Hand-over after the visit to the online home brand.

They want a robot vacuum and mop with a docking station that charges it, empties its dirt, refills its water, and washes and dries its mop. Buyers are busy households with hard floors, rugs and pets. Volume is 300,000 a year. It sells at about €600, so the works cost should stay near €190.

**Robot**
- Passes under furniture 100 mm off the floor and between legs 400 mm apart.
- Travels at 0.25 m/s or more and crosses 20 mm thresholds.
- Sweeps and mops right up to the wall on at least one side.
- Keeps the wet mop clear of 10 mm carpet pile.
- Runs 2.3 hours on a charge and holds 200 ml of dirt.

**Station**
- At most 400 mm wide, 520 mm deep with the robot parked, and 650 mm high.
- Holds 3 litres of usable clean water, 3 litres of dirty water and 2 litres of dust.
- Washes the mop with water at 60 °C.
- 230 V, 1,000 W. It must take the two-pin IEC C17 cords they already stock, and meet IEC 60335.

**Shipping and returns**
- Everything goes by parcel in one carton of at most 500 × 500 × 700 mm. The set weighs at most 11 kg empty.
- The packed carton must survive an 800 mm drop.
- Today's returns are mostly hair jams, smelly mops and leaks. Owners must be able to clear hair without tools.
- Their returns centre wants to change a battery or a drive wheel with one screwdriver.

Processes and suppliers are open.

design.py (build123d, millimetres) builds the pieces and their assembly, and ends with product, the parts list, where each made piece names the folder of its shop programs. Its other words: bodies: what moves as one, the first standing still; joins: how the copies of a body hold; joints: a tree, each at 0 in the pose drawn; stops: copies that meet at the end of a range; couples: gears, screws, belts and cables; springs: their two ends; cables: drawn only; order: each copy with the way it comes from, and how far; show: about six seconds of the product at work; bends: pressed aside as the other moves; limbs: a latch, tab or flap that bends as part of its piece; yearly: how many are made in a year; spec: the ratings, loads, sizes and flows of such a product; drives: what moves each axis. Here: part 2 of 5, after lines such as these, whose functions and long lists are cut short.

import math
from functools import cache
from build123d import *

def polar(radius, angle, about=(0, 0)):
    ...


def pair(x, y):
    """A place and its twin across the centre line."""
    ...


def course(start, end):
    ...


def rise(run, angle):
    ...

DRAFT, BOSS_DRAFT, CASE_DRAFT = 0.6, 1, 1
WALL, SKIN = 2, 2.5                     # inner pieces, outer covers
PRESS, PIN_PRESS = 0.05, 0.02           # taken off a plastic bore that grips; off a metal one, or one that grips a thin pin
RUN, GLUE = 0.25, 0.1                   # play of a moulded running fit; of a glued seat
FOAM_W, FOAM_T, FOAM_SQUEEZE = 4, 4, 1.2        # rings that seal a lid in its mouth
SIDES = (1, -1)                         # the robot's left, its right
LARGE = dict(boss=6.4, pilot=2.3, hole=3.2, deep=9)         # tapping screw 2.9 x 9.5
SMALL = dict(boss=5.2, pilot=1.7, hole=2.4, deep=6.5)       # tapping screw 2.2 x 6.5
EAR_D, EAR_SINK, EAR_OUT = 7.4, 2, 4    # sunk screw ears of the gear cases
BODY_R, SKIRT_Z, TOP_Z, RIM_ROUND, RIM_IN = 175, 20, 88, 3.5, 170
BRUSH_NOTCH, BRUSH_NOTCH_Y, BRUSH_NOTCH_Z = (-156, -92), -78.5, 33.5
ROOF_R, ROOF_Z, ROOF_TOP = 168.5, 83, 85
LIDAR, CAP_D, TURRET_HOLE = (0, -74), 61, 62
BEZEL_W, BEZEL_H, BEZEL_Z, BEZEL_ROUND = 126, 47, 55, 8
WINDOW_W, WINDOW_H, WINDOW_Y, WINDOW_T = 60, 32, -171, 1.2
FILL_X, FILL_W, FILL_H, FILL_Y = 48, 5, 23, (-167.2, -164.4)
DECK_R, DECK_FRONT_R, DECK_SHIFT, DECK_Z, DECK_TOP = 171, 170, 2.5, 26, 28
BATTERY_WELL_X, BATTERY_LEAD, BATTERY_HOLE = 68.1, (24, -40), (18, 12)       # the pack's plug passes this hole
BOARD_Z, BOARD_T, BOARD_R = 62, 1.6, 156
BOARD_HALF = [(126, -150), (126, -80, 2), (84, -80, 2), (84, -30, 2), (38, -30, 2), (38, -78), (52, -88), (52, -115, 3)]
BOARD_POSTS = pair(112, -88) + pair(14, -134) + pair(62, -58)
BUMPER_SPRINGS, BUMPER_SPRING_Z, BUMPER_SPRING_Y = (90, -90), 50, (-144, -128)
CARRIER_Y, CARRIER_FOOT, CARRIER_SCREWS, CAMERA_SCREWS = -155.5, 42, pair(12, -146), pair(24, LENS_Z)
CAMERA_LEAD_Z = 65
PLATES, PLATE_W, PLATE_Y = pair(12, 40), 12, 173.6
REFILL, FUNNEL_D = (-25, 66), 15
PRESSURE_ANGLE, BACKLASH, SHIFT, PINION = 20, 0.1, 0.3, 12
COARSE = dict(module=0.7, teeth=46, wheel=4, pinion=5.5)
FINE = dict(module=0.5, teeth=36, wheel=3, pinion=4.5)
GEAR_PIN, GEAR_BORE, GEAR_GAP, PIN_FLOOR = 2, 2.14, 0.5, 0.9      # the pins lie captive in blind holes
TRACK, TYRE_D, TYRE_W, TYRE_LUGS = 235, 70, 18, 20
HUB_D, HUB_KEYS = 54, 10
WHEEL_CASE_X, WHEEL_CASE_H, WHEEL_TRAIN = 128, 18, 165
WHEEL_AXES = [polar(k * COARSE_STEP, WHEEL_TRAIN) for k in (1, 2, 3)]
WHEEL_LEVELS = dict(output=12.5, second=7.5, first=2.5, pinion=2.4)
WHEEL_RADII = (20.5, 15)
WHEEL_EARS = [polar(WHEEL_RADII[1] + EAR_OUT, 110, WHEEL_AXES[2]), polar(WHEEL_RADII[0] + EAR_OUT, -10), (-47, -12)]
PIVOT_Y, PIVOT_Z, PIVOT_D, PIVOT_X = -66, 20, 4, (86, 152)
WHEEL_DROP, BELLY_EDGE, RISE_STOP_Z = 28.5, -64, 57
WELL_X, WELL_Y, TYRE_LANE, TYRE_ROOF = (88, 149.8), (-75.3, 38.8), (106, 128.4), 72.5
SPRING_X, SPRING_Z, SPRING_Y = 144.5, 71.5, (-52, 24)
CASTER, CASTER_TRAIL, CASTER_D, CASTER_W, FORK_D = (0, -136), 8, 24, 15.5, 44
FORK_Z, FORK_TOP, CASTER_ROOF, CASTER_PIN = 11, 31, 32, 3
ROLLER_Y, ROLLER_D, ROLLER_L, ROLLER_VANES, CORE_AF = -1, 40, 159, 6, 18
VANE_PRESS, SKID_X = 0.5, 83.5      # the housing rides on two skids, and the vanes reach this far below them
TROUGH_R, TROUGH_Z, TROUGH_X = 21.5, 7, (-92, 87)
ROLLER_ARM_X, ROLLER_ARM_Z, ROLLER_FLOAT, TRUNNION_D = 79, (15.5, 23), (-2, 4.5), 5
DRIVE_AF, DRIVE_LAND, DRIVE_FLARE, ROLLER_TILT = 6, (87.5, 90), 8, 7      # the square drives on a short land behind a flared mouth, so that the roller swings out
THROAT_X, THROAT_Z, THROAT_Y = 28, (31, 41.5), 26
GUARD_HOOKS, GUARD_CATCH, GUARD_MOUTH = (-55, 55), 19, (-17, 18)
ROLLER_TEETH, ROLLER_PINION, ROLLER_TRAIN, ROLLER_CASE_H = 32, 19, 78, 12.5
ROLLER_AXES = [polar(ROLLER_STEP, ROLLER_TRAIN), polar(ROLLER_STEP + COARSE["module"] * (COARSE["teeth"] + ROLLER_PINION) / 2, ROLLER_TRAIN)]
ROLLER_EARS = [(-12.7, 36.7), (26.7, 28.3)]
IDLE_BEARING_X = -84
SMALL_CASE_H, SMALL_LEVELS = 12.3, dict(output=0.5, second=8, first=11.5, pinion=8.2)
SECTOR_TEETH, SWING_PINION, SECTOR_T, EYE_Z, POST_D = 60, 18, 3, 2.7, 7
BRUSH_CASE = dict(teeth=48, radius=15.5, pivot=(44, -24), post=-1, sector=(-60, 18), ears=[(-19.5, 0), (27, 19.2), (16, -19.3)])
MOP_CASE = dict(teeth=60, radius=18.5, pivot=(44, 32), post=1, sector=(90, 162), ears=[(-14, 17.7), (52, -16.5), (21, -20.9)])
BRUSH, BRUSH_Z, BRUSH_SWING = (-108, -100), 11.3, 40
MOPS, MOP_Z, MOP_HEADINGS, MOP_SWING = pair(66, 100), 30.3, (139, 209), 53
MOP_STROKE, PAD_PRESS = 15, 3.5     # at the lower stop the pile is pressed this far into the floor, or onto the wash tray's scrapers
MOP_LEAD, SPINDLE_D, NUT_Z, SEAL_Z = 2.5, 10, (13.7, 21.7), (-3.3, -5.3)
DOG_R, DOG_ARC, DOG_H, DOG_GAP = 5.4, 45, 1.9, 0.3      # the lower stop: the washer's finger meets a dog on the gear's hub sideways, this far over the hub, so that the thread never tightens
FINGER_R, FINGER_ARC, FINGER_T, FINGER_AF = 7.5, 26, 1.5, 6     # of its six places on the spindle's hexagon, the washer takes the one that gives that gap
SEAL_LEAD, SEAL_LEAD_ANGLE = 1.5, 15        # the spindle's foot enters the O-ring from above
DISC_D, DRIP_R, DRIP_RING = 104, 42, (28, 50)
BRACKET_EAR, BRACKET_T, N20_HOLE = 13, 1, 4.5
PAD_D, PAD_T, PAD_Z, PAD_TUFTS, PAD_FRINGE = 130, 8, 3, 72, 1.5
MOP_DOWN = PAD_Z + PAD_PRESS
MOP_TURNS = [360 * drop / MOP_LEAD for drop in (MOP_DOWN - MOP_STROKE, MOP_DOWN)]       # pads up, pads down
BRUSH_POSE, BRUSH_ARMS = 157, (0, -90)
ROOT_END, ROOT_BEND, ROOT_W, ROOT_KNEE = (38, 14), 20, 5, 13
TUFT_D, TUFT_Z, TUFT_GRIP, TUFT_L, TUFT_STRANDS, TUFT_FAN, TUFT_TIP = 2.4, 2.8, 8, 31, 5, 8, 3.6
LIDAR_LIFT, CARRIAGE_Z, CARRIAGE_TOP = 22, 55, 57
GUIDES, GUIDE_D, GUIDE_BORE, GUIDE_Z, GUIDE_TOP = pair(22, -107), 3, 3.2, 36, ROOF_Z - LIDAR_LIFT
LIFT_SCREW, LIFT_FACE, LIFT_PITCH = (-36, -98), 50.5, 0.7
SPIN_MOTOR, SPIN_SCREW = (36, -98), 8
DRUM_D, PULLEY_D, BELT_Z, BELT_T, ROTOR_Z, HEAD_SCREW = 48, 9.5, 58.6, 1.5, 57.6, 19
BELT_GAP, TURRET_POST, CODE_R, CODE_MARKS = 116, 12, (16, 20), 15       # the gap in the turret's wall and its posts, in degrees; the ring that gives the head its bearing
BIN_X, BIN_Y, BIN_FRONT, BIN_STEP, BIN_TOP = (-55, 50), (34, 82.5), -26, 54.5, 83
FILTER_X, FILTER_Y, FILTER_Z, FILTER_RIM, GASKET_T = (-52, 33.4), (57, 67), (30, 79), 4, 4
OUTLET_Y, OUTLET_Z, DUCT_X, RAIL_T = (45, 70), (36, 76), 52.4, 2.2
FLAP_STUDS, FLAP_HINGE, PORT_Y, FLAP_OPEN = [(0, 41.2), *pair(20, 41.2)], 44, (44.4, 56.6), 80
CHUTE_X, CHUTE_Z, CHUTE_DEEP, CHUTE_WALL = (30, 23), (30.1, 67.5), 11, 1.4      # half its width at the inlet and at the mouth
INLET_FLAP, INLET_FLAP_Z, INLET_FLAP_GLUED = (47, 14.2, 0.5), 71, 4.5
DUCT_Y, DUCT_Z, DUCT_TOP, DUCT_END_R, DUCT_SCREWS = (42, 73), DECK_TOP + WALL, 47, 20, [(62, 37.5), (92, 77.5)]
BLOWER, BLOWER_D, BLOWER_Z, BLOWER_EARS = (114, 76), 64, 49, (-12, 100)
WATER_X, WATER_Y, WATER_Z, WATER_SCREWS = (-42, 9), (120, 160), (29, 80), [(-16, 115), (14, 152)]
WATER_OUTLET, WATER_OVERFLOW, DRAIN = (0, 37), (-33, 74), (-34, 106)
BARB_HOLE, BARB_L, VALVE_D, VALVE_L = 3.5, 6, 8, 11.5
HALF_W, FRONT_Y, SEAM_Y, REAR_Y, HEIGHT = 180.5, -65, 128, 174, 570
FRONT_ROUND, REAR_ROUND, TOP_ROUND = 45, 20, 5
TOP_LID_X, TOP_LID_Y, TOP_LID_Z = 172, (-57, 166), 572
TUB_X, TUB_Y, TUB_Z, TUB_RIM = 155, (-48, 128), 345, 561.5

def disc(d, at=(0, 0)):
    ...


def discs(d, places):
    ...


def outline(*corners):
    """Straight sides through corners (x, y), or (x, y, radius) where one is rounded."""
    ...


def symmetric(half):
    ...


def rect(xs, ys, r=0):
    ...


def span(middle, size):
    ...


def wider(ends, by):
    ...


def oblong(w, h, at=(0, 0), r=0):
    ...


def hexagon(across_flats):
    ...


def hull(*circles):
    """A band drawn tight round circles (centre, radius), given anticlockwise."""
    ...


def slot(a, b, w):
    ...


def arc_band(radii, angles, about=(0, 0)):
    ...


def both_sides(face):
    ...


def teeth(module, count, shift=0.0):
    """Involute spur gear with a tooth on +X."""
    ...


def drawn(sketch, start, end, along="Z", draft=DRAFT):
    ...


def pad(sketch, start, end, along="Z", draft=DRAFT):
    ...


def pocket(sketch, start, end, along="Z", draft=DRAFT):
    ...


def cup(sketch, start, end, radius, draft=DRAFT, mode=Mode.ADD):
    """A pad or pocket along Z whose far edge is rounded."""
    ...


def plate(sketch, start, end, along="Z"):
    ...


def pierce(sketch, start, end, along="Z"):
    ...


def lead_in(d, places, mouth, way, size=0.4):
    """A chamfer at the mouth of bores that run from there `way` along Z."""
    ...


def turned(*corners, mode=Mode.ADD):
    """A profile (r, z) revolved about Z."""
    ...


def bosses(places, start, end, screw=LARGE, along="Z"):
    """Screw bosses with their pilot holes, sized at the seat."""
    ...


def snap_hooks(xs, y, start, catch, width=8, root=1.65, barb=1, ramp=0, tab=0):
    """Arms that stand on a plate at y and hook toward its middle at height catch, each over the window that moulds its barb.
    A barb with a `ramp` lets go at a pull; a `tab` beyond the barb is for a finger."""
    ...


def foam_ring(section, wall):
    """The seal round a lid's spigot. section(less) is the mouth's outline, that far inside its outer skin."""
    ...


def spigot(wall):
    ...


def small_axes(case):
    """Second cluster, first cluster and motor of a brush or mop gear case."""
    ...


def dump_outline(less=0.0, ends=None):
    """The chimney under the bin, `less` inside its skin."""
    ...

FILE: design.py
def make_battery_pad():
    with BuildPart() as foam:
        plate(oblong(70, 22, r=2), 0, 3)
    return foam.part


def make_camera_carrier(drilled=True):
    with BuildPart() as carrier:
        plate(rect((-FILL_X - 5, FILL_X + 5), (CARRIER_FOOT, BEZEL_Z + WINDOW_H / 2 + 1.5), 3), CARRIER_Y, CARRIER_Y + SKIN, "Y")
        pad(rect((-18, 18), (CARRIER_FOOT, CARRIER_FOOT + SKIN)), CARRIER_Y + SKIN, CARRIER_SCREWS[0][1] + 3.4, "Y", 0.5)
        pierce([*discs(3.1, pair(FILL_X, BEZEL_Z)), *discs(2.4, CAMERA_SCREWS), oblong(16, 4, (0, CAMERA_LEAD_Z), 1.5)], CARRIER_Y, CARRIER_Y + SKIN, "Y")
        if drilled:
            pierce(discs(LARGE["hole"], CARRIER_SCREWS), CARRIER_FOOT - 1, CARRIER_FOOT + 4)
    return carrier.part


def board_outline():
    return disc(2 * BOARD_R) & symmetric(BOARD_HALF)


def make_main_board():
    with BuildPart() as board:
        plate(board_outline(), 0, BOARD_T)
        pierce(discs(LARGE["hole"], BOARD_POSTS), 0, BOARD_T)
    return board.part


def make_charging_plate():
    with BuildPart() as contact:
        plate(oblong(PLATE_W, PLATE_W, r=1), 0, 0.5)
    return contact.part


# ---- Robot: gears and gear cases
def cluster(family):
    """A wheel and a pinion in one, running on a pin."""
    module, count, wide = family["module"], family["teeth"], family["wheel"]
    with BuildPart() as gear:
        plate(teeth(module, count, -SHIFT), 0, wide)
        plate(teeth(module, PINION, SHIFT), wide, wide + family["pinion"])
        pierce(disc(module * (count - 9)) - disc(5), 0, wide - 1.8)
        pierce(disc(GEAR_BORE), 0, wide + family["pinion"])
    return gear.part


def pinion(module, count, wide, bore):
    with BuildPart() as gear:
        plate(teeth(module, count, SHIFT), 0, wide)
        pierce(bore, 0, wide)
    return gear.part


def make_coarse_cluster():
    return cluster(COARSE)


def make_fine_cluster():
    return cluster(FINE)


def steel_cluster_levels():
    """Outline and top of its wheel and of its pinion, and its bore."""
    return (teeth(COARSE["module"], COARSE["teeth"], -SHIFT), COARSE["wheel"]), (teeth(COARSE["module"], PINION, SHIFT), COARSE["wheel"] + COARSE["pinion"]), GEAR_PIN + 0.1


def wheel_gear_levels():
    return (teeth(COARSE["module"], COARSE["teeth"], -SHIFT), 5), (disc(9), 7.5), 5 - PIN_PRESS


def stepped(wheel, hub, bore):
    with BuildPart() as gear:
        for face, top in (wheel, hub):
            plate(face, 0, top)
        pierce(disc(bore), 0, hub[1])
    return gear.part


def make_steel_cluster():       # the last stage of a wheel is sintered and hardened, to bear the stall torque; it runs on the oil in its pores
    return stepped(*steel_cluster_levels())


def make_wheel_gear():
    return stepped(*wheel_gear_levels())


def make_wheel_pinion():
    return pinion(COARSE["module"], PINION, 4.5, disc(2.3 - PRESS))


def make_roller_pinion():
    return pinion(COARSE["module"], ROLLER_PINION, 4.2, disc(2.3 - PRESS))


def make_fine_pinion():
    return pinion(FINE["module"], PINION, 3.6, disc(2 - PRESS))


def n20_shaft_section(less=0.0):
    return disc(3 - less) - rect((-2, 2), (1 - less / 2, 2))


def make_swing_pinion():
    return pinion(FINE["module"], SWING_PINION, 6, n20_shaft_section(PRESS))


def case_ears(ears, rim, inward):
    """Screw bosses beside a gear case, each tied to the wall by a web."""
    seat = rim - EAR_SINK
    pad([slot(at, polar(2.8, a, at), SMALL["boss"]) for at, a in zip(ears, inward)], seat, seat - 7)
    pierce(discs(SMALL["pilot"], ears), seat, seat - 7)


def cover_ears(ears, rim):
    pad(discs(EAR_D, ears), rim, rim - EAR_SINK)
    pierce(discs(4.6, ears), rim + WALL, rim)
    pierce(discs(SMALL["hole"], ears), rim, rim - EAR_SINK)


def with_ears(face, ears, inward):
    return face + [slot(at, polar(4, a, at), EAR_D) for at, a in zip(ears, inward)]


def motor_holes(at, heading, pitch):
    return [polar(pitch / 2, heading + a, at) for a in (90, -90)]


WHEEL_PIVOT = (PIVOT_Y, PIVOT_Z - TYRE_D / 2)
WHEEL_MOTOR_SCREWS = motor_holes(WHEEL_AXES[2], WHEEL_TRAIN, 16)
ROLLER_MOTOR_SCREWS = motor_holes(ROLLER_AXES[1], ROLLER_TRAIN, 16)


def wheel_case_outline(less=0.0):
    return hull(((0, 0), WHEEL_RADII[0] - less), (WHEEL_AXES[1], WHEEL_RADII[0] - less), (WHEEL_AXES[2], WHEEL_RADII[1] - less), (WHEEL_PIVOT, 5.5 - less))


@cache
def make_left_wheel_case():
    rim, hook, high = WHEEL_CASE_H, SPRING_Y[0], SPRING_Z - TYRE_D / 2
    with BuildPart() as case:
        pad(wheel_case_outline(), rim, 0, draft=CASE_DRAFT)
        case_ears(WHEEL_EARS[:2], rim, (290, 170))
        plate(outline((hook - 3.5, 27), (hook + 3, 27), (hook, high - 4), (hook, high + 4), (hook - 6, high + 4), (hook - 6, high + 1.5), (hook - 3.5, high + 1.5)), rim - 3, rim)
        plate(rect((0, 8), (18, RISE_STOP_Z - TYRE_D / 2)), rim - 3, rim)       # meets the well's roof
        pocket(wheel_case_outline(WALL), rim, WALL, draft=CASE_DRAFT)
        bosses(WHEEL_EARS[2:], WALL, rim - EAR_SINK, SMALL)
        pad(disc(17), 0, -3)
        pad(disc(17), WALL, WALL + 2)
        pierce(disc(13 - PRESS), -3, WALL)      # bearing 686
        pad(disc(5.6, WHEEL_AXES[0]), WALL, WHEEL_LEVELS["second"] - 0.1)
        plate(disc(5, WHEEL_AXES[1]), WALL, WHEEL_LEVELS["first"] - 0.1)
        inboard = WELL_X[0] + 0.5 - WHEEL_CASE_X
        pad(disc(9.6, WHEEL_PIVOT), 0, inboard)
        pocket(disc(6, WHEEL_PIVOT), inboard, -5)
        pierce([disc(9), disc(10.1, WHEEL_AXES[2]), *discs(2.8, WHEEL_MOTOR_SCREWS), disc(PIVOT_D - PRESS, WHEEL_PIVOT)], -8, rim)
        lead_in(PIVOT_D, [WHEEL_PIVOT], WALL, -1)
        pierce(discs(GEAR_PIN - PIN_PRESS, WHEEL_AXES[:2]), PIN_FLOOR, rim)
        lead_in(13, [(0, 0)], -3, 1)
        lead_in(10.1, WHEEL_AXES[2:], 0, 1)
    return case.part


@cache
def make_left_wheel_cover():
    rim = WHEEL_CASE_H
    with BuildPart() as cover:
        plate(with_ears(wheel_case_outline(), WHEEL_EARS[:2], (290, 170)), rim, rim + WALL)
        cover_ears(WHEEL_EARS, rim)
        pad(disc(5.6, WHEEL_AXES[1]), rim, WHEEL_LEVELS["first"] + COARSE["wheel"] + COARSE["pinion"] + 0.2)
        plate(disc(5, WHEEL_AXES[0]), rim, WHEEL_LEVELS["second"] + COARSE["wheel"] + COARSE["pinion"] + 0.2)
        plate(disc(9, WHEEL_PIVOT), rim + WALL, WELL_X[1] - 0.4 - WHEEL_CASE_X)
        ends = [polar(way * 0.3, course(WHEEL_PIVOT, WHEEL_AXES[0]), WHEEL_PIVOT) for way in SIDES]       # the gears' pins place the cover, and the pivot pin lies in a slot toward them
        pierce([disc(9 + RUN), slot(*ends, PIVOT_D + 0.1)], 0, rim + 4)
        pocket(slot(*ends, PIVOT_D + 0.9), rim, rim + 0.5, draft=45)
        pierce(discs(GEAR_PIN + 0.05, WHEEL_AXES[:2]), 0, rim + WALL - PIN_FLOOR)
        lead_in(9 + RUN, [(0, 0)], rim, 1)
    return cover.part


def make_right_wheel_case():
    with BuildPart() as case:
        add(mirror(make_left_wheel_case(), Plane.XY, mode=Mode.PRIVATE))
    return case.part


def make_right_wheel_cover():
    with BuildPart() as cover:
        add(mirror(make_left_wheel_cover(), Plane.XY, mode=Mode.PRIVATE))
    return cover.part


AXLE_D, AXLE_SEAT = 6.005, (-3, 3)      # k5, ground, in the bearing 686
AXLE_HUB_D, AXLE_LEAD_D = 6.4, 5.8      # the hub's seat is the bearing's shoulder; the bearing slips over the lead
AXLE_Z = (-17.5, WHEEL_LEVELS["output"], WHEEL_CASE_H + WALL)       # under the head, shoulder, tip


def axle_profile(seat=AXLE_D):
    (head, shoulder, tip), (start, end) = AXLE_Z, AXLE_SEAT
    return [(0, head - 1.8), (4.5, head - 1.8, 0.4), (4.5, head), (AXLE_HUB_D / 2, head), (AXLE_HUB_D / 2, start), (seat / 2, start), (seat / 2, end), (AXLE_LEAD_D / 2, end + 1),
            (AXLE_LEAD_D / 2, shoulder - 0.9), (2.5, shoulder), (2.5, tip - 0.4), (2.1, tip), (0, tip)]


def make_axle():
    with BuildPart() as axle:
        turned(*axle_profile())
    return axle.part


# ---- Robot: wheels and caster
def hub_outline(less=0.0):
    """The rim, with the keys that drive the tyre."""
    return disc(HUB_D - less) + [Rot(0, 0, k * 360 / HUB_KEYS) * rect((HUB_D / 2 - 1, HUB_D / 2 + 1), span(0, 2.4 - less)) for k in range(HUB_KEYS)]


def make_wheel_hub():
    half = TYRE_W / 2
    with BuildPart() as hub:
        pad(hub_outline(), -half, half)
        for way in SIDES:
            cup(disc(HUB_D - 2 * WALL), way * half, way * 1, WALL / 2, mode=Mode.SUBTRACT)
        for way, end in ((-1, -7), (1, 7.5)):
            pad(disc(11), way, end)
        pad([Rot(0, 0, a) * rect((5, HUB_D / 2 - 1.5), (-0.7, 0.7)) for a in range(0, 360, 60)], -1, -6.5)
        pierce(disc(AXLE_HUB_D - PRESS), -half, half)
        pocket(disc(AXLE_HUB_D + 0.4), half, -2.2, draft=0.8)
    return hub.part


def make_tyre():
    half, pitch, root = TYRE_W / 2, 360 / TYRE_LUGS, TYRE_D / 2 - 2.2
    with BuildPart() as tyre:
        for way, start in ((1, 0), (-1, pitch / 2)):        # two staggered rows of lugs
            lugs = [arc_band((root - 1, TYRE_D / 2), span(start + k * pitch, 0.62 * pitch)) for k in range(TYRE_LUGS)]
            plate(disc(2 * root) + lugs, 0, way * half)
            pierce([disc(2.6, polar(root - 2, start + k * pitch)) for k in range(TYRE_LUGS)], way * half, way * 4)
        pocket(hub_outline(PRESS), -half, half)
    return tyre.part


WHEEL_SPRING, BUMPER_SPRING = (7, 0.7), (6, 0.5)       # outside and wire


def spring(outer, wire, length):
    with BuildPart() as coil:
        plate(disc(outer) - disc(outer - 2 * wire), 0, length)
    return coil.part


def make_wheel_spring():
    return spring(*WHEEL_SPRING, SPRING_Y[1] - SPRING_Y[0])


def make_bumper_spring():
    return spring(*BUMPER_SPRING, BUMPER_SPRING_Y[1] - BUMPER_SPRING_Y[0])


def make_caster_fork():
    r, slot_x = FORK_D / 2, CASTER_W / 2 + 0.55
    with BuildPart() as fork:
        turned((0, FORK_Z), (r - 7, FORK_Z - 3), (r, FORK_Z + 9), (r - 0.2, FORK_Z + 12), (0, FORK_Z + 12))
        turned((0, FORK_Z), (r - 7, FORK_Z - 3), (0, FORK_Z - 3))
        pocket(disc(FORK_D - 2 * WALL - 0.6), FORK_Z + 12, FORK_Z + 9.5)
        turned((0, FORK_Z - 1), (r - 8.2, FORK_Z - 1), (r - 2.4, FORK_Z + 9.5), (0, FORK_Z + 9.5), mode=Mode.SUBTRACT)
        arch = rect(wider((-slot_x, slot_x), WALL), (-r + 14, r + 1), 2) & disc(FORK_D - 1)
        with BuildPart():       # wheel arch
            pad(arch, FORK_Z - 3, CASTER_D + 3)
            turned((0, FORK_Z - 3), (r - 7, FORK_Z - 3), (r, FORK_Z + 9), (r, FORK_TOP), (0, FORK_TOP), mode=Mode.INTERSECT)
        pad(disc(10), CASTER_D + 3, FORK_TOP)
        pocket(rect((-slot_x, slot_x), (CASTER_TRAIL - CASTER_D / 2 - 2, r + 2), 1), FORK_Z - 3, CASTER_D + 1)
        pierce(disc(5 + RUN), CASTER_D, FORK_TOP)
        pierce(disc(9), CASTER_D, CASTER_D + 2.6)
        pierce(disc(CASTER_PIN - PRESS, (CASTER_TRAIL, CASTER_D / 2)), -r, r, "X")
    return fork.part


def make_caster_wheel():
    half, r = CASTER_W / 2, CASTER_D / 2
    with BuildPart() as wheel:
        turned((1.72, -half), (r - 2.5, -half), (r + 0.3, 0, 6), (r - 2.5, half), (1.72, half), (1.6, 0))
        for way in SIDES:
            pocket(disc(CASTER_D - 9) - disc(7), way * half, way * 1.2, draft=2)
    return wheel.part


STEM_PROFILE = [(0, -1.4), (4, -1.4, 0.4), (4, 0), (2.5, 0), (2.5, 16.5), (2.1, 17), (0, 17)]


def make_caster_stem():
    with BuildPart() as stem:
        turned(*STEM_PROFILE)
    return stem.part


# ---- Robot: roller
ROLLER_Z = ROLLER_D / 2 - VANE_PRESS


def trough_section(r):
    """An arch over the roller with sides that lean for draft."""
    lean = 1.5
    left, right = polar(r, 180 - lean, (ROLLER_Y, ROLLER_Z)), polar(r, lean, (ROLLER_Y, ROLLER_Z))
    feet = [(u + way * rise(v - TROUGH_Z, lean), TROUGH_Z) for (u, v), way in ((left, -1), (right, 1))]
    return Face(Wire([Edge.make_three_point_arc(right, (ROLLER_Y, ROLLER_Z + r), left), *Wire.make_polygon([left, *feet, right], close=False).edges()]))


def throat_bore():
    return drawn(rect((-THROAT_X, THROAT_X), wider(THROAT_Z, 0.1), 1), THROAT_Y, ROLLER_Y + 1, "Y")

def make_roller_housing():
    outer, (idle, drive) = TROUGH_R + WALL, TROUGH_X
    ears = [(ROLLER_Y + u, ROLLER_Z + v) for u, v in ROLLER_EARS]
    with BuildPart() as housing:
        plate(trough_section(outer), idle, drive, "X")
        add(drawn(rect((idle, drive + 5), span(ROLLER_Y, 60)), TROUGH_Z, 60), mode=Mode.INTERSECT)
        pad(rect(wider((-THROAT_X, THROAT_X), WALL + 0.2), (ROLLER_Y, THROAT_Y + 1)), THROAT_Z[0] - WALL, THROAT_Z[1] + WALL)
        pierce(rect((-40, 40), (0, 50)), THROAT_Y, THROAT_Y + 2, "Y")
        with BuildPart():       # horns that carry the gear case
            front, rear = ears
            plate(outline((front[0] - 5, 30), (rear[0] - 4, 20), (rear[0] - 4, TROUGH_Z), (rear[0] - 2, TROUGH_Z), (rear[0] + 3.5, 40), (rear[0] + 2.8, rear[1] + 3), (rear[0] - 3, rear[1] + 3), (rear[0] - 8, 40), (front[0] + 7, 40), (front[0] + 3, front[1] + 3), (front[0] - 3, front[1] + 3)), drive - 5, drive, "X")
            add(drawn(rect((drive - 4.4, drive + 5), (-40, 50)), TROUGH_Z, 65), mode=Mode.INTERSECT)
        for side in SIDES:      # arms, with trunnions in line with the suspension pins
            root = ROLLER_Y - outer
            for end in ROLLER_ARM_Z:
                pad(rect(span(side * ROLLER_ARM_X, 2.8), (PIVOT_Y, root)), PIVOT_Z, end)
            with BuildPart():
                pad(rect(span(side * ROLLER_ARM_X, 3.4), (root - 4, root + 1.5)), TROUGH_Z, ROLLER_ARM_Z[1] + 1)
                pierce(outline((root - 0.7, TROUGH_Z), (root - 2, PIVOT_Z), (root - 1.5, 2 * PIVOT_Z), (root - 9, 2 * PIVOT_Z), (root - 9, TROUGH_Z)), -drive, drive, "X")
            plate(disc(7.6, (PIVOT_Y, PIVOT_Z)), side * (ROLLER_ARM_X + 2), side * (ROLLER_ARM_X - 2), "X")
            plate(disc(TRUNNION_D + 1.6, (PIVOT_Y, PIVOT_Z)), side * ROLLER_ARM_X, side * (BATTERY_WELL_X + 2.5), "X")
            plate(disc(TRUNNION_D, (PIVOT_Y, PIVOT_Z)), side * ROLLER_ARM_X, side * (BATTERY_WELL_X + 0.1), "X")
        pad([rect(span(x, 10), span(ROLLER_Y, 2 * outer + 2.2)) for x in GUARD_HOOKS], TROUGH_Z, GUARD_CATCH)
        with BuildPart(mode=Mode.SUBTRACT):
            plate(trough_section(TROUGH_R), idle, drive, "X")
            add(drawn(rect((idle + WALL, drive - 2.4), span(ROLLER_Y, 60)), TROUGH_Z, 60), mode=Mode.INTERSECT)
        add(throat_bore(), mode=Mode.SUBTRACT)
        # Saddle of the idle bearing 688, and the notch for the gear case's boss
        fins = [rect((idle + 1, IDLE_BEARING_X + 0.5), span(ROLLER_Y + way * 9.1, 2.4)) for way in SIDES]
        pad(fins, ROLLER_Z + 19.8, ROLLER_Z - 5)
        pad(rect((idle + 1, IDLE_BEARING_X + 0.5), span(ROLLER_Y, 2)), ROLLER_Z + TROUGH_R + 1, ROLLER_Z + 8)
        pierce(disc(25, (ROLLER_Y, ROLLER_Z)) + outline((ROLLER_Y - 13, 0), (ROLLER_Y + 13, 0), (ROLLER_Y + 12.55, ROLLER_Z), (ROLLER_Y - 12.55, ROLLER_Z)), drive - 6, drive, "X")
        pierce(discs(SMALL["pilot"], ears), drive - 6, drive, "X")
    return housing.part


def make_roller_guard():
    reach = TROUGH_R + WALL + 1.2
    with BuildPart() as guard:
        plate(rect((TROUGH_X[0], TROUGH_X[1] - 0.5), span(0, 2 * reach + 3.6), 3), TROUGH_Z - WALL, TROUGH_Z)
        pierce(rect(span(0, ROLLER_L + 1), GUARD_MOUTH, 2), 0, TROUGH_Z)
        pad(oblong(4.4, 2.4, (IDLE_BEARING_X - 2.5, 0)), TROUGH_Z, ROLLER_Z - 8)       # closes the bearing's saddle
        plate(both_sides(rect((63, 79), (reach, reach + 5.5), 1.5)), TROUGH_Z - WALL, TROUGH_Z)      # finger lips: a pull here opens the hooks
        with BuildPart():       # skids
            plate(outline((-24, TROUGH_Z - WALL), (-8, 0, 20), (8, 0, 20), (24, TROUGH_Z - WALL)), -SKID_X - 2, SKID_X + 2, "X")
            add(drawn(both_sides(oblong(2.4, 60, (SKID_X, 0))), TROUGH_Z - WALL, -1, draft=BOSS_DRAFT), mode=Mode.INTERSECT)
        for side in SIDES:
            snap_hooks(GUARD_HOOKS, side * reach, TROUGH_Z, GUARD_CATCH - 0.2, ramp=1)
    return guard.part


LIP_L = ROLLER_L - 4


def lip_section():
    """A channel round the rear edge of the guard's mouth, and the blade that closes the gap to the floor."""
    edge, top, under = GUARD_MOUTH[1], TROUGH_Z, TROUGH_Z - WALL
    return outline((edge - 1, 0.5), (edge - 0.2, 0.5), (edge + 0.2, under - 1), (edge + 4, under - 1), (edge + 4, under), (edge, under), (edge, top), (edge + 3, top), (edge + 3, top + 1), (edge - 1, top + 1))


def make_guard_lip():
    with BuildPart() as lip:
        plate(lip_section(), *span(0, LIP_L))
    return lip.part


def roller_section():
    """Swept-back rubber vanes round a hexagon bore."""
    hub, tip = CORE_AF / 2 + 3.2, ROLLER_D / 2
    vanes = [outline(polar(hub - 1, a - 6), polar(tip - 3, a + 9), polar(tip, a + 19), polar(tip, a + 23), polar(tip - 3.4, a + 15), polar(hub - 1, a + 6)) for a in range(0, 360, 360 // ROLLER_VANES)]
    return (disc(2 * hub) + vanes - hexagon(CORE_AF - 0.2)).face()


def core_section():
    return (hexagon(CORE_AF) - hexagon(CORE_AF - 2 * WALL)).face()


def make_roller_sleeve():
    with BuildPart() as sleeve:
        plate(roller_section(), *span(0, ROLLER_L))
    return sleeve.part


def make_roller_core():
    with BuildPart() as core:
        plate(core_section(), *span(0, ROLLER_L))
    return core.part


def roller_plug(stub, length):
    with BuildPart() as plug:
        plate(disc(23), 0, 1.5)
        pad(hexagon(CORE_AF - 2 * WALL - GLUE / 2), 0, -8, draft=0.5)
        pocket(disc(10), -8, -0.5)
        pad(stub, 1.5, 1.5 + length, draft=0.5)
        pocket(disc(3.6), -0.5, length - 0.5)
    return plug.part


def make_drive_plug():
    return roller_plug(oblong(DRIVE_AF + 0.1, DRIVE_AF + 0.1, r=0.6), DRIVE_LAND[1] - ROLLER_L / 2 - 1.5)


def make_idle_plug():
    return roller_plug(disc(8 + PRESS), -IDLE_BEARING_X + 5 - ROLLER_L / 2 - 1.5)


def roller_case_outline(less=0.0):
    return hull(((0, 0), 14.5 - less), (ROLLER_AXES[0], 19.5 - less), (ROLLER_AXES[1], 15 - less), (ROLLER_AXES[0], 19.5 - less))


ROLLER_INWARD = (-8, 156)


def make_roller_case():
    rim = ROLLER_CASE_H
    with BuildPart() as case:
        pad(roller_case_outline(), rim, 0, draft=CASE_DRAFT)
        pad([slot(at, polar(2.8, a, at), SMALL["boss"]) for at, a in zip(ROLLER_EARS, ROLLER_INWARD)], rim - EAR_SINK, 0)
        pocket(roller_case_outline(WALL), rim, WALL, draft=CASE_DRAFT)
        pad(disc(24.8), 0, -4.2)
        pierce(disc(21 - PRESS), WALL, -3)      # bearing 6801
        plate(disc(5, ROLLER_AXES[0]), WALL, WALL + 0.4)
        pierce([disc(17), disc(10.1, ROLLER_AXES[1]), *discs(2.8, ROLLER_MOTOR_SCREWS)], -5, rim - EAR_SINK)
        pierce(disc(GEAR_PIN - PIN_PRESS, ROLLER_AXES[0]), PIN_FLOOR, rim)
        lead_in(21, [(0, 0)], WALL, -1)
        lead_in(10.1, ROLLER_AXES[1:], 0, 1)
        pocket(discs(2.8, ROLLER_EARS), rim - EAR_SINK, 0, draft=BOSS_DRAFT)
    return case.part


def make_roller_cover():
    rim = ROLLER_CASE_H
    with BuildPart() as cover:
        plate(with_ears(roller_case_outline(), ROLLER_EARS, ROLLER_INWARD), rim, rim + WALL)
        cover_ears(ROLLER_EARS, rim)
        plate(disc(5, ROLLER_AXES[0]), rim, rim - 0.3)
        pierce(disc(GEAR_PIN + 0.05, ROLLER_AXES[0]), 0, rim + WALL - PIN_FLOOR)
    return cover.part


def make_roller_gear():
    with BuildPart() as gear:
        plate(teeth(COARSE["module"], ROLLER_TEETH, -SHIFT), 0, 4.8)
        plate(disc(14.5), 0, -GEAR_GAP)
        pad(disc(12 + PRESS), -GEAR_GAP, -6.5, draft=0.5)
        land, socket = DRIVE_LAND[0] - TROUGH_X[1] - WALL - GEAR_GAP, DRIVE_AF + 0.45
        flare = rise(land + 6.5, DRIVE_FLARE)
        pocket(oblong(socket + 2 * flare, socket + 2 * flare, r=0.5 + flare), -6.5, land, draft=DRIVE_FLARE)
        pocket(oblong(socket, socket, r=0.5), land, 4.8, draft=0.5)
    return gear.part


def make_bellows():
    with BuildPart() as bellows:
        mouth = lambda more: rect(wider((-THROAT_X, THROAT_X), more), wider(THROAT_Z, more), 1 + more)
        fold = THROAT_Y + 2.2       # it rolls when the housing floats
        plate(mouth(3.2), THROAT_Y - 2.5, THROAT_Y + 0.4, "Y")
        pad(mouth(5), fold, THROAT_Y + 0.4, "Y", 45)
        pad(mouth(5), fold, fold + 3.7, "Y", 45)
        plate(mouth(1.3), fold + 3.7, BIN_Y[0] + 0.4, "Y")
        pierce(rect(wider((-THROAT_X, THROAT_X), WALL), wider(THROAT_Z, WALL - 0.1)), THROAT_Y - 2.5, THROAT_Y, "Y")
        pocket(mouth(3.8), fold, THROAT_Y, "Y", 45)
        pocket(mouth(3.8), fold, fold + 3.7, "Y", 45)
        pierce(mouth(0.1), fold + 3.7, BIN_Y[0] + 1, "Y")
    return bellows.part


# ---- Robot: side brush and mops
def small_outline(case, less=0.0):
    return hull(((0, 0), case["radius"] - less), (small_axes(case)[2], 15 - less))


def toward_train(case):
    reach = small_axes(case)[2][0]
    return [math.degrees(math.atan2(-y, min(max(x, 0), reach) - x)) for x, y in case["ears"]]


def small_case(case):
    """The cup of a three-stage gear case, with the eye that it swings on and a toothed sector round the eye."""
    rim, axes, pivot = SMALL_CASE_H, small_axes(case), case["pivot"]
    pad(small_outline(case), rim, -WALL, draft=CASE_DRAFT)
    sector = Pos(*pivot) * (teeth(FINE["module"], SECTOR_TEETH, -SHIFT) & arc_band((2, 20), case["sector"]))
    plate(hull((pivot, 7), (polar(4, 180, axes[2]), 10)) + sector, rim - SECTOR_T, rim)
    pad(disc(POST_D + 4, pivot), rim - SECTOR_T, EYE_Z)
    case_ears(case["ears"], rim, toward_train(case))
    pocket(small_outline(case, WALL), rim, 0, draft=CASE_DRAFT)
    plate(disc(4.4, axes[0]), 0, GEAR_GAP - 0.1)
    pad(disc(4.6, axes[1]), 0, SMALL_LEVELS["first"] - FINE["wheel"] - FINE["pinion"] - 0.1)
    pierce(discs(GEAR_PIN - PIN_PRESS, axes[:2]), PIN_FLOOR - WALL, rim)
    pocket(disc(POST_D + 0.1, pivot), *(EYE_Z, rim)[::case["post"]])


def small_cover(case):
    rim, axes = SMALL_CASE_H, small_axes(case)
    plate(with_ears(small_outline(case), case["ears"], toward_train(case)), rim, rim + WALL)
    cover_ears(case["ears"], rim)
    pad(disc(4.6, axes[0]), rim, SMALL_LEVELS["second"] + 0.2)
    plate(disc(4.4, axes[1]), rim, SMALL_LEVELS["first"] + 0.2)
    pierce([disc(6.6, axes[2]), *discs(3.2, motor_holes(axes[2], 0, 17))], 0, rim + WALL)
    pierce(discs(GEAR_PIN + 0.05, axes[:2]), 0, rim + WALL - PIN_FLOOR)


def make_brush_arm():
    centre, web = (-BRUSH[0], -BRUSH[1]), SMALL_CASE_H - SECTOR_T
    with BuildPart() as arm:
        plate(arc_band((158, RIM_IN + 1), (220, 228), centre), web, SMALL_CASE_H)      # it carries a piece of the body's rim
        for end in (SKIRT_Z - 3.5, BRUSH_NOTCH_Z - 1.5):
            pad(arc_band((RIM_IN - 0.4, RIM_IN + 1.6), (210, 228), centre), web, end - BRUSH_Z)
        small_case(BRUSH_CASE)
        pierce(disc(9 + RUN), -WALL, 0)
        lead_in(9 + RUN, [(0, 0)], 0, -1)
    return arm.part


def make_brush_cover():
    with BuildPart() as cover:
        small_cover(BRUSH_CASE)
        pad(disc(8), SMALL_CASE_H, 8.7)
        pierce(disc(4.5 + RUN), 0, SMALL_CASE_H + WALL)
    return cover.part


def make_brush_gear():
    with BuildPart() as gear:
        plate(teeth(FINE["module"], BRUSH_CASE["teeth"], -SHIFT), GEAR_GAP, GEAR_GAP + 4)
        pierce(disc(19) - disc(7), GEAR_GAP + 4, GEAR_GAP + 2)
        plate(disc(11), GEAR_GAP, 0.1)
        plate(disc(9), 0.1, -WALL - 0.3)
        pad(hexagon(6.5), -WALL - 0.3, -5.3)
        pad(disc(7), GEAR_GAP + 4, 8.5)
        pad(disc(4.55), 8.5, SMALL_CASE_H + 1)
        pocket(disc(SMALL["pilot"]), -5.3, SMALL_CASE_H + 1, draft=0)
    return gear.part


def brush_root():
    """One thick rubber arm: a slim neck at the hub, a deep knee, and a nose that holds the tuft."""
    top, (x, y), half = BRUSH_Z - WALL - 0.4, ROOT_END, ROOT_W / 2
    centre, inner, outer = (ROOT_BEND, y - 22), 22 - half, 22 + half
    with BuildPart(mode=Mode.PRIVATE) as root:
        plate(arc_band((inner, outer), (90, 150), centre) + rect((ROOT_BEND, x), span(y, ROOT_W)), 0, top)
        side = outline((0, top), (x - 10, top, 12), (x, TUFT_Z + 2.2), (x, TUFT_Z - 2.2), (ROOT_KNEE + 3, TUFT_Z - 0.4, 3), (ROOT_KNEE - 3, top - 3, 3), (0, top - 3))
        add(drawn(side, -20, 20, "Y", 0), mode=Mode.INTERSECT)
    return root.part


def tuft_socket(end=ROOT_END[0]):
    return drawn(disc(TUFT_D - 0.2, (ROOT_END[1], TUFT_Z)), ROOT_END[0] - TUFT_GRIP, end, "X", 0)[0]


def make_side_brush():
    top = BRUSH_Z - WALL - 0.4
    with BuildPart() as brush:
        turned((0, top - 4.4), (4.5, top - 4.4), (10, top - 2), (10, top), (0, top))
        for turn in BRUSH_ARMS:
            add(Rot(0, 0, turn) * brush_root())
            add(Rot(0, 0, turn) * tuft_socket(), mode=Mode.SUBTRACT)
        pierce(hexagon(6.4), top, BRUSH_Z - 5.3)
        pierce(disc(SMALL["hole"]), 0, top)
    return brush.part


def make_mop_case():
    with BuildPart() as case:
        small_case(MOP_CASE)
        pad(disc(18.2), -WALL, -7.3)
        pierce(disc(15 + RUN), 0, SEAL_Z[0])
        pierce(disc(12.5), *SEAL_Z)     # O-ring 10 x 1.5
        pierce(disc(SPINDLE_D + RUN), SEAL_Z[1], -7.3)
        lead_in(15 + RUN, [(0, 0)], 0, -1)
    return case.part


def make_mop_cover():
    with BuildPart() as cover:
        small_cover(MOP_CASE)
        pad(disc(28.2), SMALL_CASE_H + WALL, SMALL_CASE_H + 7)
        pierce(disc(24 - PRESS), SMALL_CASE_H, SMALL_CASE_H + 5)        # bearing 6802
        pierce(disc(20), SMALL_CASE_H + 5, SMALL_CASE_H + 7)
        lead_in(24, [(0, 0)], SMALL_CASE_H, 1)
    return cover.part


DOGS = [side * (MOP_TURNS[1] + (FINGER_ARC + DOG_ARC) / 2) - heading for side, heading in zip(SIDES, MOP_HEADINGS)]


def mop_gear(dog, tapped):
    with BuildPart() as gear:
        plate(teeth(FINE["module"], MOP_CASE["teeth"], -SHIFT), GEAR_GAP, GEAR_GAP + 4)
        pierce(disc(25), GEAR_GAP + 4, GEAR_GAP + 2)
        plate(disc(15), GEAR_GAP, SEAL_Z[0] + 0.1)
        pad(disc(16.8), GEAR_GAP + 2, SMALL_CASE_H, draft=BOSS_DRAFT)
        plate(disc(15 + PRESS), SMALL_CASE_H, SMALL_CASE_H + 4.5)       # bearing 6802
        pad(disc(15 + PRESS), SMALL_CASE_H + 4.5, SMALL_CASE_H + 5, draft=20)
        pad(disc(14.4), SMALL_CASE_H + 5, NUT_Z[1] + DOG_H, draft=2)
        pocket(disc(20) - arc_band((DOG_R, 8), span(dog, DOG_ARC)), NUT_Z[1] + DOG_H, NUT_Z[1])
        pocket(disc(SPINDLE_D + 1), SEAL_Z[0] + 0.1, NUT_Z[0], draft=BOSS_DRAFT)
        pocket(disc(SPINDLE_D if tapped else 7.2), *NUT_Z[::-1], draft=0 if tapped else BOSS_DRAFT)
    return gear.part


SPINDLE_Z = PAD_Z + PAD_T + WALL
SPINDLE_L = MOP_Z + NUT_Z[1] + DOG_GAP + MOP_DOWN - SPINDLE_Z
SPINDLE_THREAD, SOCKET_AF, SOCKET_DEEP = MOP_STROKE + DOG_GAP + NUT_Z[1] - NUT_Z[0], 6.5, 8.5
SPINDLE_FOOT, SPIGOT_AF, SPIGOT_TOP = SPINDLE_D / 2 - rise(SEAL_LEAD, SEAL_LEAD_ANGLE), FINGER_AF - 0.1, SPINDLE_L + FINGER_T - 0.2


def mop_spindle():
    with BuildPart() as spindle:
        turned((0, 0), (SPINDLE_FOOT, 0), (SPINDLE_D / 2, SEAL_LEAD), (SPINDLE_D / 2, SPINDLE_L), (0, SPINDLE_L))
        plate(hexagon(SPIGOT_AF), SPINDLE_L, SPIGOT_TOP)
        pierce(hexagon(SOCKET_AF), 0, SOCKET_DEEP)
        pierce(disc(4), SPIGOT_TOP, SPIGOT_TOP - 8)
    return spindle.part


def make_stop_washer():
    with BuildPart() as washer:
        plate(disc(SPINDLE_D) + arc_band((4, FINGER_R), span(0, FINGER_ARC)), 0, FINGER_T)
        fillet(washer.edges().filter_by(Axis.Z), 0.4)
        pierce(hexagon(FINGER_AF), 0, FINGER_T)
    return washer.part


def make_left_mop_gear(tapped=True):        # left-hand thread
    return mop_gear(DOGS[0], tapped)


def make_right_mop_gear(tapped=True):       # right-hand thread
    return mop_gear(DOGS[1], tapped)


def make_left_mop_spindle():        # left-hand thread
    return mop_spindle()


def make_right_mop_spindle():       # right-hand thread
    return mop_spindle()


def make_mop_disc():
    with BuildPart() as holder:
        plate(disc(DISC_D), -WALL, 0)
        pad([disc(2 * r + 1.4) - disc(2 * r - 1.4) for r in DRIP_RING], 0, 1.6)        # collecting ring, under the drip over the whole swing
        pierce([disc(3, polar(DRIP_RING[1] - 3.5, a)) for a in range(0, 360, 45)], -WALL, 0)
        pad(hexagon(SOCKET_AF - 0.2), 0, SOCKET_DEEP - 0.1, draft=0.5)
        pierce(disc(4 + GLUE), SOCKET_DEEP, SOCKET_DEEP - 2)
        pocket(disc(2.6), -WALL, SOCKET_DEEP - 3.5)
    return holder.part


def make_mop_pad():
    """Deep pile, whose outer row of tufts makes the rim."""
    root, pitch = PAD_D / 2 - PAD_FRINGE, 360 / PAD_TUFTS
    with BuildPart() as cloth:
        with BuildSketch():
            with BuildLine():
                for k in range(PAD_TUFTS):
                    ThreePointArc(polar(root, k * pitch), polar(PAD_D / 2, (k + 0.5) * pitch), polar(root, (k + 1) * pitch))
            make_face()
            Circle(15, mode=Mode.SUBTRACT)
        extrude(amount=PAD_T)
    return cloth.part


BRACKET_SIZE = (2 * BRACKET_EAR + 6, 9)
BRACKET_HOLES = [(4.1, (0, 0)), *((1.7, at) for at in pair(N20_HOLE, 0)), *((SMALL["hole"], at) for at in pair(BRACKET_EAR, 0))]


def make_motor_bracket():
    with BuildPart() as bracket:
        plate(oblong(*BRACKET_SIZE, r=3), 0, BRACKET_T)
        pierce([disc(d, at) for d, at in BRACKET_HOLES], 0, BRACKET_T)
    return bracket.part


# ---- Robot: lidar
SPIN_HEADING = course(LIDAR, SPIN_MOTOR)
SPIN_SCREWS = motor_holes(SPIN_MOTOR, SPIN_HEADING, 2 * SPIN_SCREW)
CAP_Z, TURRET = TOP_Z - WALL, (26.8, 28.8)


def make_lidar_carriage(drilled=True):
    with BuildPart() as carriage:
        lobes = [slot(LIDAR, SPIN_MOTOR, 25), slot(LIDAR, LIFT_SCREW, 10), hull((LIDAR, 4.5), (LIFT_SCREW, 4.5), (GUIDES[1], 4.5), (GUIDES[0], 4.5))]
        plate(disc(CAP_D, LIDAR) + lobes, CARRIAGE_Z, CARRIAGE_TOP)
        # Ribs that carry a knock or a hand's weight from the turret to the guides and the nut
        for rib in [slot(*GUIDES[::-1], 2), *(slot((side * 16, GUIDES[0][1]), (side * 8, LIDAR[1] - 6), 2) for side in SIDES)]:
            pad(rib, CARRIAGE_Z, CARRIAGE_Z - 13, draft=BOSS_DRAFT)
        pad(slot(LIFT_SCREW, GUIDES[1], 3), CARRIAGE_TOP, GUIDE_TOP - 0.2, draft=BOSS_DRAFT)
        pad(arc_band(TURRET, (SPIN_HEADING + BELT_GAP / 2, SPIN_HEADING + 360 - BELT_GAP / 2), LIDAR), CARRIAGE_TOP, CARRIAGE_TOP + 9, draft=BOSS_DRAFT)
        for turn in range(0, 360, 120):     # the cap's rim rests on three posts, one of them inside the belt
            angles = span(SPIN_HEADING + turn, TURRET_POST)
            pad(arc_band((TURRET[0] - 0.1, CAP_D / 2 - 0.1), angles, LIDAR), CARRIAGE_TOP, CAP_Z - 2, draft=0.5)
            pad(arc_band((TURRET[0] + 0.2, TURRET[1] - 0.2), wider(angles, -0.8), LIDAR), CAP_Z - 2, CAP_Z)
        pitch = 360 / CODE_MARKS        # one short mark is the zero, straight ahead
        pad([arc_band(CODE_R, span(270 + k * pitch, pitch / (2 if k else 4)), LIDAR) for k in range(CODE_MARKS)], CARRIAGE_TOP, CARRIAGE_TOP + 1)
        plate(disc(17.5, LIDAR), CARRIAGE_TOP, ROTOR_Z)
        pad(disc(15 + PRESS, LIDAR), ROTOR_Z, ROTOR_Z + 4.8, draft=0.8)       # bearing 6802
        pocket(disc(11.2, LIDAR), CARRIAGE_Z, ROTOR_Z + 4.8)
        pad(discs(7, GUIDES), CARRIAGE_Z, GUIDE_Z, draft=BOSS_DRAFT)
        pad(discs(6.4, GUIDES), CARRIAGE_TOP, GUIDE_TOP, draft=BOSS_DRAFT)
        for end in (GUIDE_Z, GUIDE_TOP):
            pocket(discs(GUIDE_BORE if drilled else 2.8, GUIDES), end, (GUIDE_Z + GUIDE_TOP) / 2, draft=0 if drilled else BOSS_DRAFT)
        pad(disc(9, LIFT_SCREW), CARRIAGE_TOP, CARRIAGE_Z + 5.8, draft=2)
        pierce([disc(6.3, SPIN_MOTOR), *discs(1.8, SPIN_SCREWS)], GUIDE_Z, CARRIAGE_Z + 6)
        pocket(disc(5 - PRESS, LIFT_SCREW), CARRIAGE_Z + 5.8, CARRIAGE_Z)      # the heat-set insert melts into it
    return carriage.part


def code_eye(more=0.0):
    """The head's reflex sensor, which reaches through the rotor to the code ring."""
    return oblong(5 + 2 * more, 4 + 2 * more, (0, sum(CODE_R) / 2), 0.5 + more)


def make_lidar_rotor():
    with BuildPart() as rotor:
        plate(disc(DRUM_D + 2), 5, 7)       # the belt slips over it, inside the turret
        pad(disc(DRUM_D + 0.05) - disc(DRUM_D - 3.2), 5, 0, draft=0.5)
        pad(disc(28), 5, 0)
        pierce(disc(24 - PRESS), 0, 5)      # bearing 6802
        pierce([disc(20), code_eye(RUN)], 5, 7)
        lead_in(24, [(0, 0)], 0, 1)
        bosses(pair(HEAD_SCREW - 0.8, 0), 5, 1, dict(SMALL, deep=6))
    return rotor.part


PULLEY_BORE = 2 - PRESS
PULLEY_PROFILE = [(PULLEY_BORE / 2, 0), (6, 0), (6, 0.8), (PULLEY_D / 2, 0.8), (PULLEY_D / 2, 2.4), (6, 2.4), (6, 3.1), (PULLEY_BORE / 2, 3.1)]


def make_lidar_pulley():
    with BuildPart() as pulley:
        turned(*PULLEY_PROFILE)
    return pulley.part


def make_lidar_cap():
    with BuildPart() as cap:
        turned((0, 0), (TURRET[1] - 0.1, 0), (TURRET[1] - 0.1, -2), (CAP_D / 2, -2), (CAP_D / 2 - 0.1, 1.6), (CAP_D / 2 - 0.5, 2), (0, 2))
    return cap.part


# ---- Robot: dirt, air and water
def bin_room(less):
    """Both storeys of the bin, `less` inside its skin; the upper one reaches forward over the roller bay."""
    xs = wider(BIN_X, -less)
    return [*drawn(rect(xs, wider((BIN_FRONT, BIN_Y[1]), -less), 4 - less), BIN_TOP, BIN_STEP + less), *drawn(rect(xs, wider((BIN_Y[0] - 0.4, BIN_Y[1]), -less), 4 - less), BIN_TOP, DECK_TOP + less)]


RAIL_Y = FILTER_Y[1] + GASKET_T - 1       # the face that the filter's gasket presses on


def bin_partition():
    """It leads the clean air from behind the filter to the outlet."""
    x, front = FILTER_X[1] + 0.2, OUTLET_Y[0] - 2
    return rect((x, x + RAIL_T), (front - RAIL_T, RAIL_Y + RAIL_T)) + rect((x, BIN_X[1] - 1), (front - RAIL_T, front))


def bin_inlet():
    return rect((-THROAT_X, THROAT_X), (THROAT_Z[0] + 0.5, THROAT_Z[1]), 1)


STUD_D, STUD_HEAD = 3, (5.4, 0.8)


def make_bin(staked=True):
    with BuildPart() as box:
        add(bin_room(0))
        add(bin_room(WALL), mode=Mode.SUBTRACT)
        wall = BIN_X[1] - WALL
        ends = (BIN_X[0] + 1, FILTER_X[0] + FILTER_RIM + 0.4), (FILTER_X[1] - FILTER_RIM - 0.4, FILTER_X[1] + 1)
        rails = [rect(xs, (y, y + RAIL_T)) for xs in ends for y in (FILTER_Y[0] - RAIL_T, RAIL_Y)]      # the filter slides down in these
        pad(bin_partition() + rails, DECK_TOP + WALL, FILTER_Z[1] - 0.1, draft=0.5)
        pad(rect(FILTER_X, (RAIL_Y, RAIL_Y + RAIL_T)), DECK_TOP + WALL, FILTER_Z[0] + FILTER_RIM, draft=0.5)
        pocket(bin_inlet(), BIN_Y[0] - 1, BIN_Y[0] + 4, "Y")
        pocket(rect(OUTLET_Y, OUTLET_Z, 2), BIN_X[1] + 1, wall - 1, "X")
        pierce(dump_outline(3.8, PORT_Y), DECK_TOP, DECK_TOP + WALL)
        flap, (head, high) = DECK_TOP - 1, STUD_HEAD
        plate(discs(STUD_D, FLAP_STUDS), DECK_TOP, flap)
        if staked:
            plate(discs(head, FLAP_STUDS), flap, flap - high)
        else:
            pad(discs(STUD_D, FLAP_STUDS), flap, flap - high * (head / STUD_D) ** 2)
    return box.part


def bin_mouth(less):
    return rect(wider(BIN_X, -less), wider((BIN_FRONT, BIN_Y[1]), -less), max(4 - less, 1))


def make_bin_seal():
    return foam_ring(bin_mouth, WALL)


def make_bin_lid():
    xs, ys = BIN_X, (BIN_FRONT, BIN_Y[1])
    with BuildPart() as lid:
        plate(bin_mouth(0), BIN_TOP, ROOF_TOP)
        pad(bin_mouth(spigot(WALL)) - bin_mouth(spigot(WALL) + 1.6), BIN_TOP, BIN_TOP - FOAM_T)
        # Ribs that close the clean side at the top
        bar = rect((xs[0], FILTER_X[1] + 1), (RAIL_Y + 0.3, RAIL_Y + RAIL_T))
        pad((bin_partition() + bar) & bin_mouth(spigot(WALL) + 0.8), BIN_TOP, FILTER_Z[1])
        pad(rect(wider(FILTER_X, -FILTER_RIM - 0.4), (RAIL_Y + 0.4, RAIL_Y + RAIL_T - 0.1)), FILTER_Z[1], FILTER_Z[1] - FILTER_RIM)
        grips = [(sum(xs) / 2 + way * 18, sum(ys) / 2) for way in SIDES]
        pad([oblong(20, 30, at, 8) for at in grips], BIN_TOP, BIN_TOP - 10, draft=5)
        pocket([oblong(16.4, 26.4, at, 6.2) for at in grips], ROOF_TOP, BIN_TOP - 8, draft=5)
    return lid.part


def make_bin_flap():        # staked along its wide front edge; the blower draws it shut, and the station's fan bends it down into the chimney
    with BuildPart() as flap:
        plate(dump_outline(2.5), 0, 1)
        pierce(discs(STUD_D + 0.1, FLAP_STUDS), 0, 1)
    return flap.part


def make_bin_chute():
    """Welded over the inlet, with its rim on y = 0. It lifts the air and sends it forward over the bin's shelf: the dirt settles away from
    inlet and filter, and the station's air, which comes the same way, sweeps the shelf on its way to the port."""
    def room(less):
        (low, top), (wide, narrow), deep = wider(CHUTE_Z, -less), (x - less for x in CHUTE_X), CHUTE_DEEP - less
        front = symmetric([(wide, low - 1), (wide, THROAT_Z[1] + 2 - less / 2, 4), (narrow, BIN_STEP - less / 2, 4), (narrow, top + 1)])
        side = outline((-1, low), (1.5, low, 3), (deep, low + 8, 8 - less), (deep, top - 0.3, 9 - less), (-1, top))
        return drawn(front, 0, CHUTE_DEEP + 1, "Y", BOSS_DRAFT)[0] & drawn(side, -40, 40, "X", 0)[0]

    with BuildPart() as chute:
        add(room(0))
        plate(rect(span(0, 2 * CHUTE_X[1]), (CHUTE_Z[1] - 1, INLET_FLAP_Z)), 0, CHUTE_WALL, "Y")       # the flap is glued on here
        add(room(CHUTE_WALL), mode=Mode.SUBTRACT)
    return chute.part


def make_inlet_flap():      # it hangs over the chute's mouth by its upper edge, and the air lifts it
    with BuildPart() as flap:
        wide, high, thick = INLET_FLAP
        plate(rect(span(0, wide), (0, high), 1.5), 0, thick)
    return flap.part


def duct_outline(less=0.0):
    """From the bin's outlet, where it is open, to the round end under the blower's inlet."""
    (front, rear), r = wider(DUCT_Y, -less), DUCT_END_R - less
    turn = BLOWER[0] - DUCT_END_R + 4
    return outline((DUCT_X - less, front), (turn + 3 - less / 2, front, 12 - less), polar(r - 0.2, -35, BLOWER), BLOWER, (BLOWER[0], rear), (DUCT_X - less, rear)) + disc(2 * r, BLOWER)


def make_fan_duct():
    """Its only openings are the mouth at the bin's outlet and the hole under the blower; the floor is welded on."""
    tall = BIN_X[1] + 20
    with BuildPart() as duct:
        pad(duct_outline(), DUCT_Z, DUCT_TOP)
        pad(rect((DUCT_X, tall), DUCT_Y), DUCT_Z, OUTLET_Z[1] + 4)
        pocket(duct_outline(WALL), DUCT_Z, DUCT_TOP - WALL)
        pocket(rect((DUCT_X - WALL, tall - WALL), wider(DUCT_Y, -WALL)), DUCT_Z, OUTLET_Z[1] + 2)
        pierce(disc(BLOWER_SEAL[1], BLOWER), DUCT_Z, DUCT_TOP)
    return duct.part


def make_fan_duct_floor():
    """With a tongue for the shear weld, and a sill that backs the lower bar of the mouth's seal."""
    inside = rect((DUCT_X, 200), (0, 200))
    with BuildPart() as floor:
        plate(duct_outline() + [slot(at, (at[0], sum(DUCT_Y) / 2), 7) for at in DUCT_SCREWS], DECK_TOP, DUCT_Z)
        pad((duct_outline(WALL) - duct_outline(WALL + 1.4)) & inside, DUCT_Z, DUCT_Z + 1.5, draft=2)
        pad(rect((DUCT_X, DUCT_X + WALL), wider(DUCT_Y, -WALL)), DUCT_Z, OUTLET_Z[0] + 1)
        pierce(discs(SMALL["hole"], DUCT_SCREWS), DECK_TOP, DUCT_Z)
    return floor.part


BLOWER_SEAL = (38, 26, 2.5)


def make_blower_seal():
    with BuildPart() as seal:
        plate(disc(BLOWER_SEAL[0]) - disc(BLOWER_SEAL[1]), 0, 3)
    return seal.part


FILTER_SEAL, FILTER_SEAL_T = [(wider(OUTLET_Y, 4), (DECK_TOP, OUTLET_Z[1] + 3)), (wider(OUTLET_Y, -1), wider(OUTLET_Z, -1))], 4

def make_filter_seal():
    with BuildPart() as seal:
        plate(rect(*FILTER_SEAL[0], 2) - rect(*FILTER_SEAL[1], 2), 0, FILTER_SEAL_T)
    return seal.part


def make_water_tank():
    bottom = WATER_Z[0] + WALL
    with BuildPart() as tank:
        pad(rect(WATER_X, WATER_Y, 5), bottom, WATER_Z[1])
        pocket(rect(wider(WATER_X, -WALL), wider(WATER_Y, -WALL), 3), bottom, WATER_Z[1] - WALL)
        pierce(disc(VALVE_D, REFILL), WATER_Y[1] - 4, WATER_Y[1], "Y")
        pierce(discs(BARB_HOLE, [WATER_OUTLET, WATER_OVERFLOW]), WATER_Y[0], WATER_Y[0] + 4, "Y")     # the overflow's hose is its vent too
    return tank.part


def make_water_tank_floor():
    with BuildPart() as floor:
        middle = (sum(WATER_X) / 2, sum(WATER_Y) / 2)
        plate(rect(WATER_X, WATER_Y, 5) + [slot(at, middle, 7) for at in WATER_SCREWS], WATER_Z[0], WATER_Z[0] + WALL)
        pad(rect(wider(WATER_X, -WALL), wider(WATER_Y, -WALL), 3) - rect(wider(WATER_X, -3.4), wider(WATER_Y, -3.4), 1.6), WATER_Z[0] + WALL, WATER_Z[0] + 4.5, draft=2)
        pierce(discs(SMALL["hole"], WATER_SCREWS), WATER_Z[0], WATER_Z[0] + WALL)
    return floor.part


# ---- Station: tower
SIDE_DRAFT, SHELL_WALL = 0.52, 3


def half_width(y):
    return HALF_W - rise(abs(SEAM_Y - y), SIDE_DRAFT)


def tower(end, corner, less, bottom=0.0):
    """The tower from the rear panel's seam to its front or rear face, `less` inside its skin."""
    face = end + math.copysign(less, SEAM_Y - end)
    with BuildPart(mode=Mode.PRIVATE) as body:
        pad(rect((less - HALF_W, HALF_W - less), (bottom, HEIGHT - less)), SEAM_Y, face, "Y", SIDE_DRAFT)
        upright = [e for e in body.edges() if abs(e.center().Y - face) < 0.01 and e.length > 500]
        fillet(upright, corner - less)
        fillet([e for e in body.faces().sort_by(Axis.Z)[-1].edges() if abs(e.center().Y - SEAM_Y) > 0.01], TOP_ROUND - less)
    return body.part


def top_lid_outline(more=0.0):
    (front, rear), x = wider(TOP_LID_Y, more), TOP_LID_X + more
    return outline((x - 1.3, front, 37 + more), (x, SEAM_Y), (x - 0.5, rear, 10 + more), (0.5 - x, rear, 10 + more), (-x, SEAM_Y), (1.3 - x, front, 37 + more))


def top_opening():
    x = TOP_LID_X + 0.5
    return outline((x - 1.4, TOP_LID_Y[0] - 0.5, 37.5), (x + 0.4, SEAM_Y), (x - 0.1, TOP_LID_Y[1] + 0.6, 4), (0.1 - x, TOP_LID_Y[1] + 0.6, 4), (-0.4 - x, SEAM_Y), (1.4 - x, TOP_LID_Y[0] - 0.5, 37.5))


def seam_lap(less):
    return outline((HALF_W - less, 0), (HALF_W - less, HEIGHT - less, TOP_ROUND - less), (less - HALF_W, HEIGHT - less, TOP_ROUND - less), (less - HALF_W, 0))


def ledge(start, end, top=TUB_RIM):
    """The shelf that the tank well hangs on, with its gussets."""
    pad(rect((-125, 125), (top - WALL, top + 0.04)), start, end, "Y", 0.5)
    pad([rect(span(x, 1.6), (top - 12, top - 1)) for x in range(-120, 121, 40)], start, end - math.copysign(1, end - start), "Y", 1)
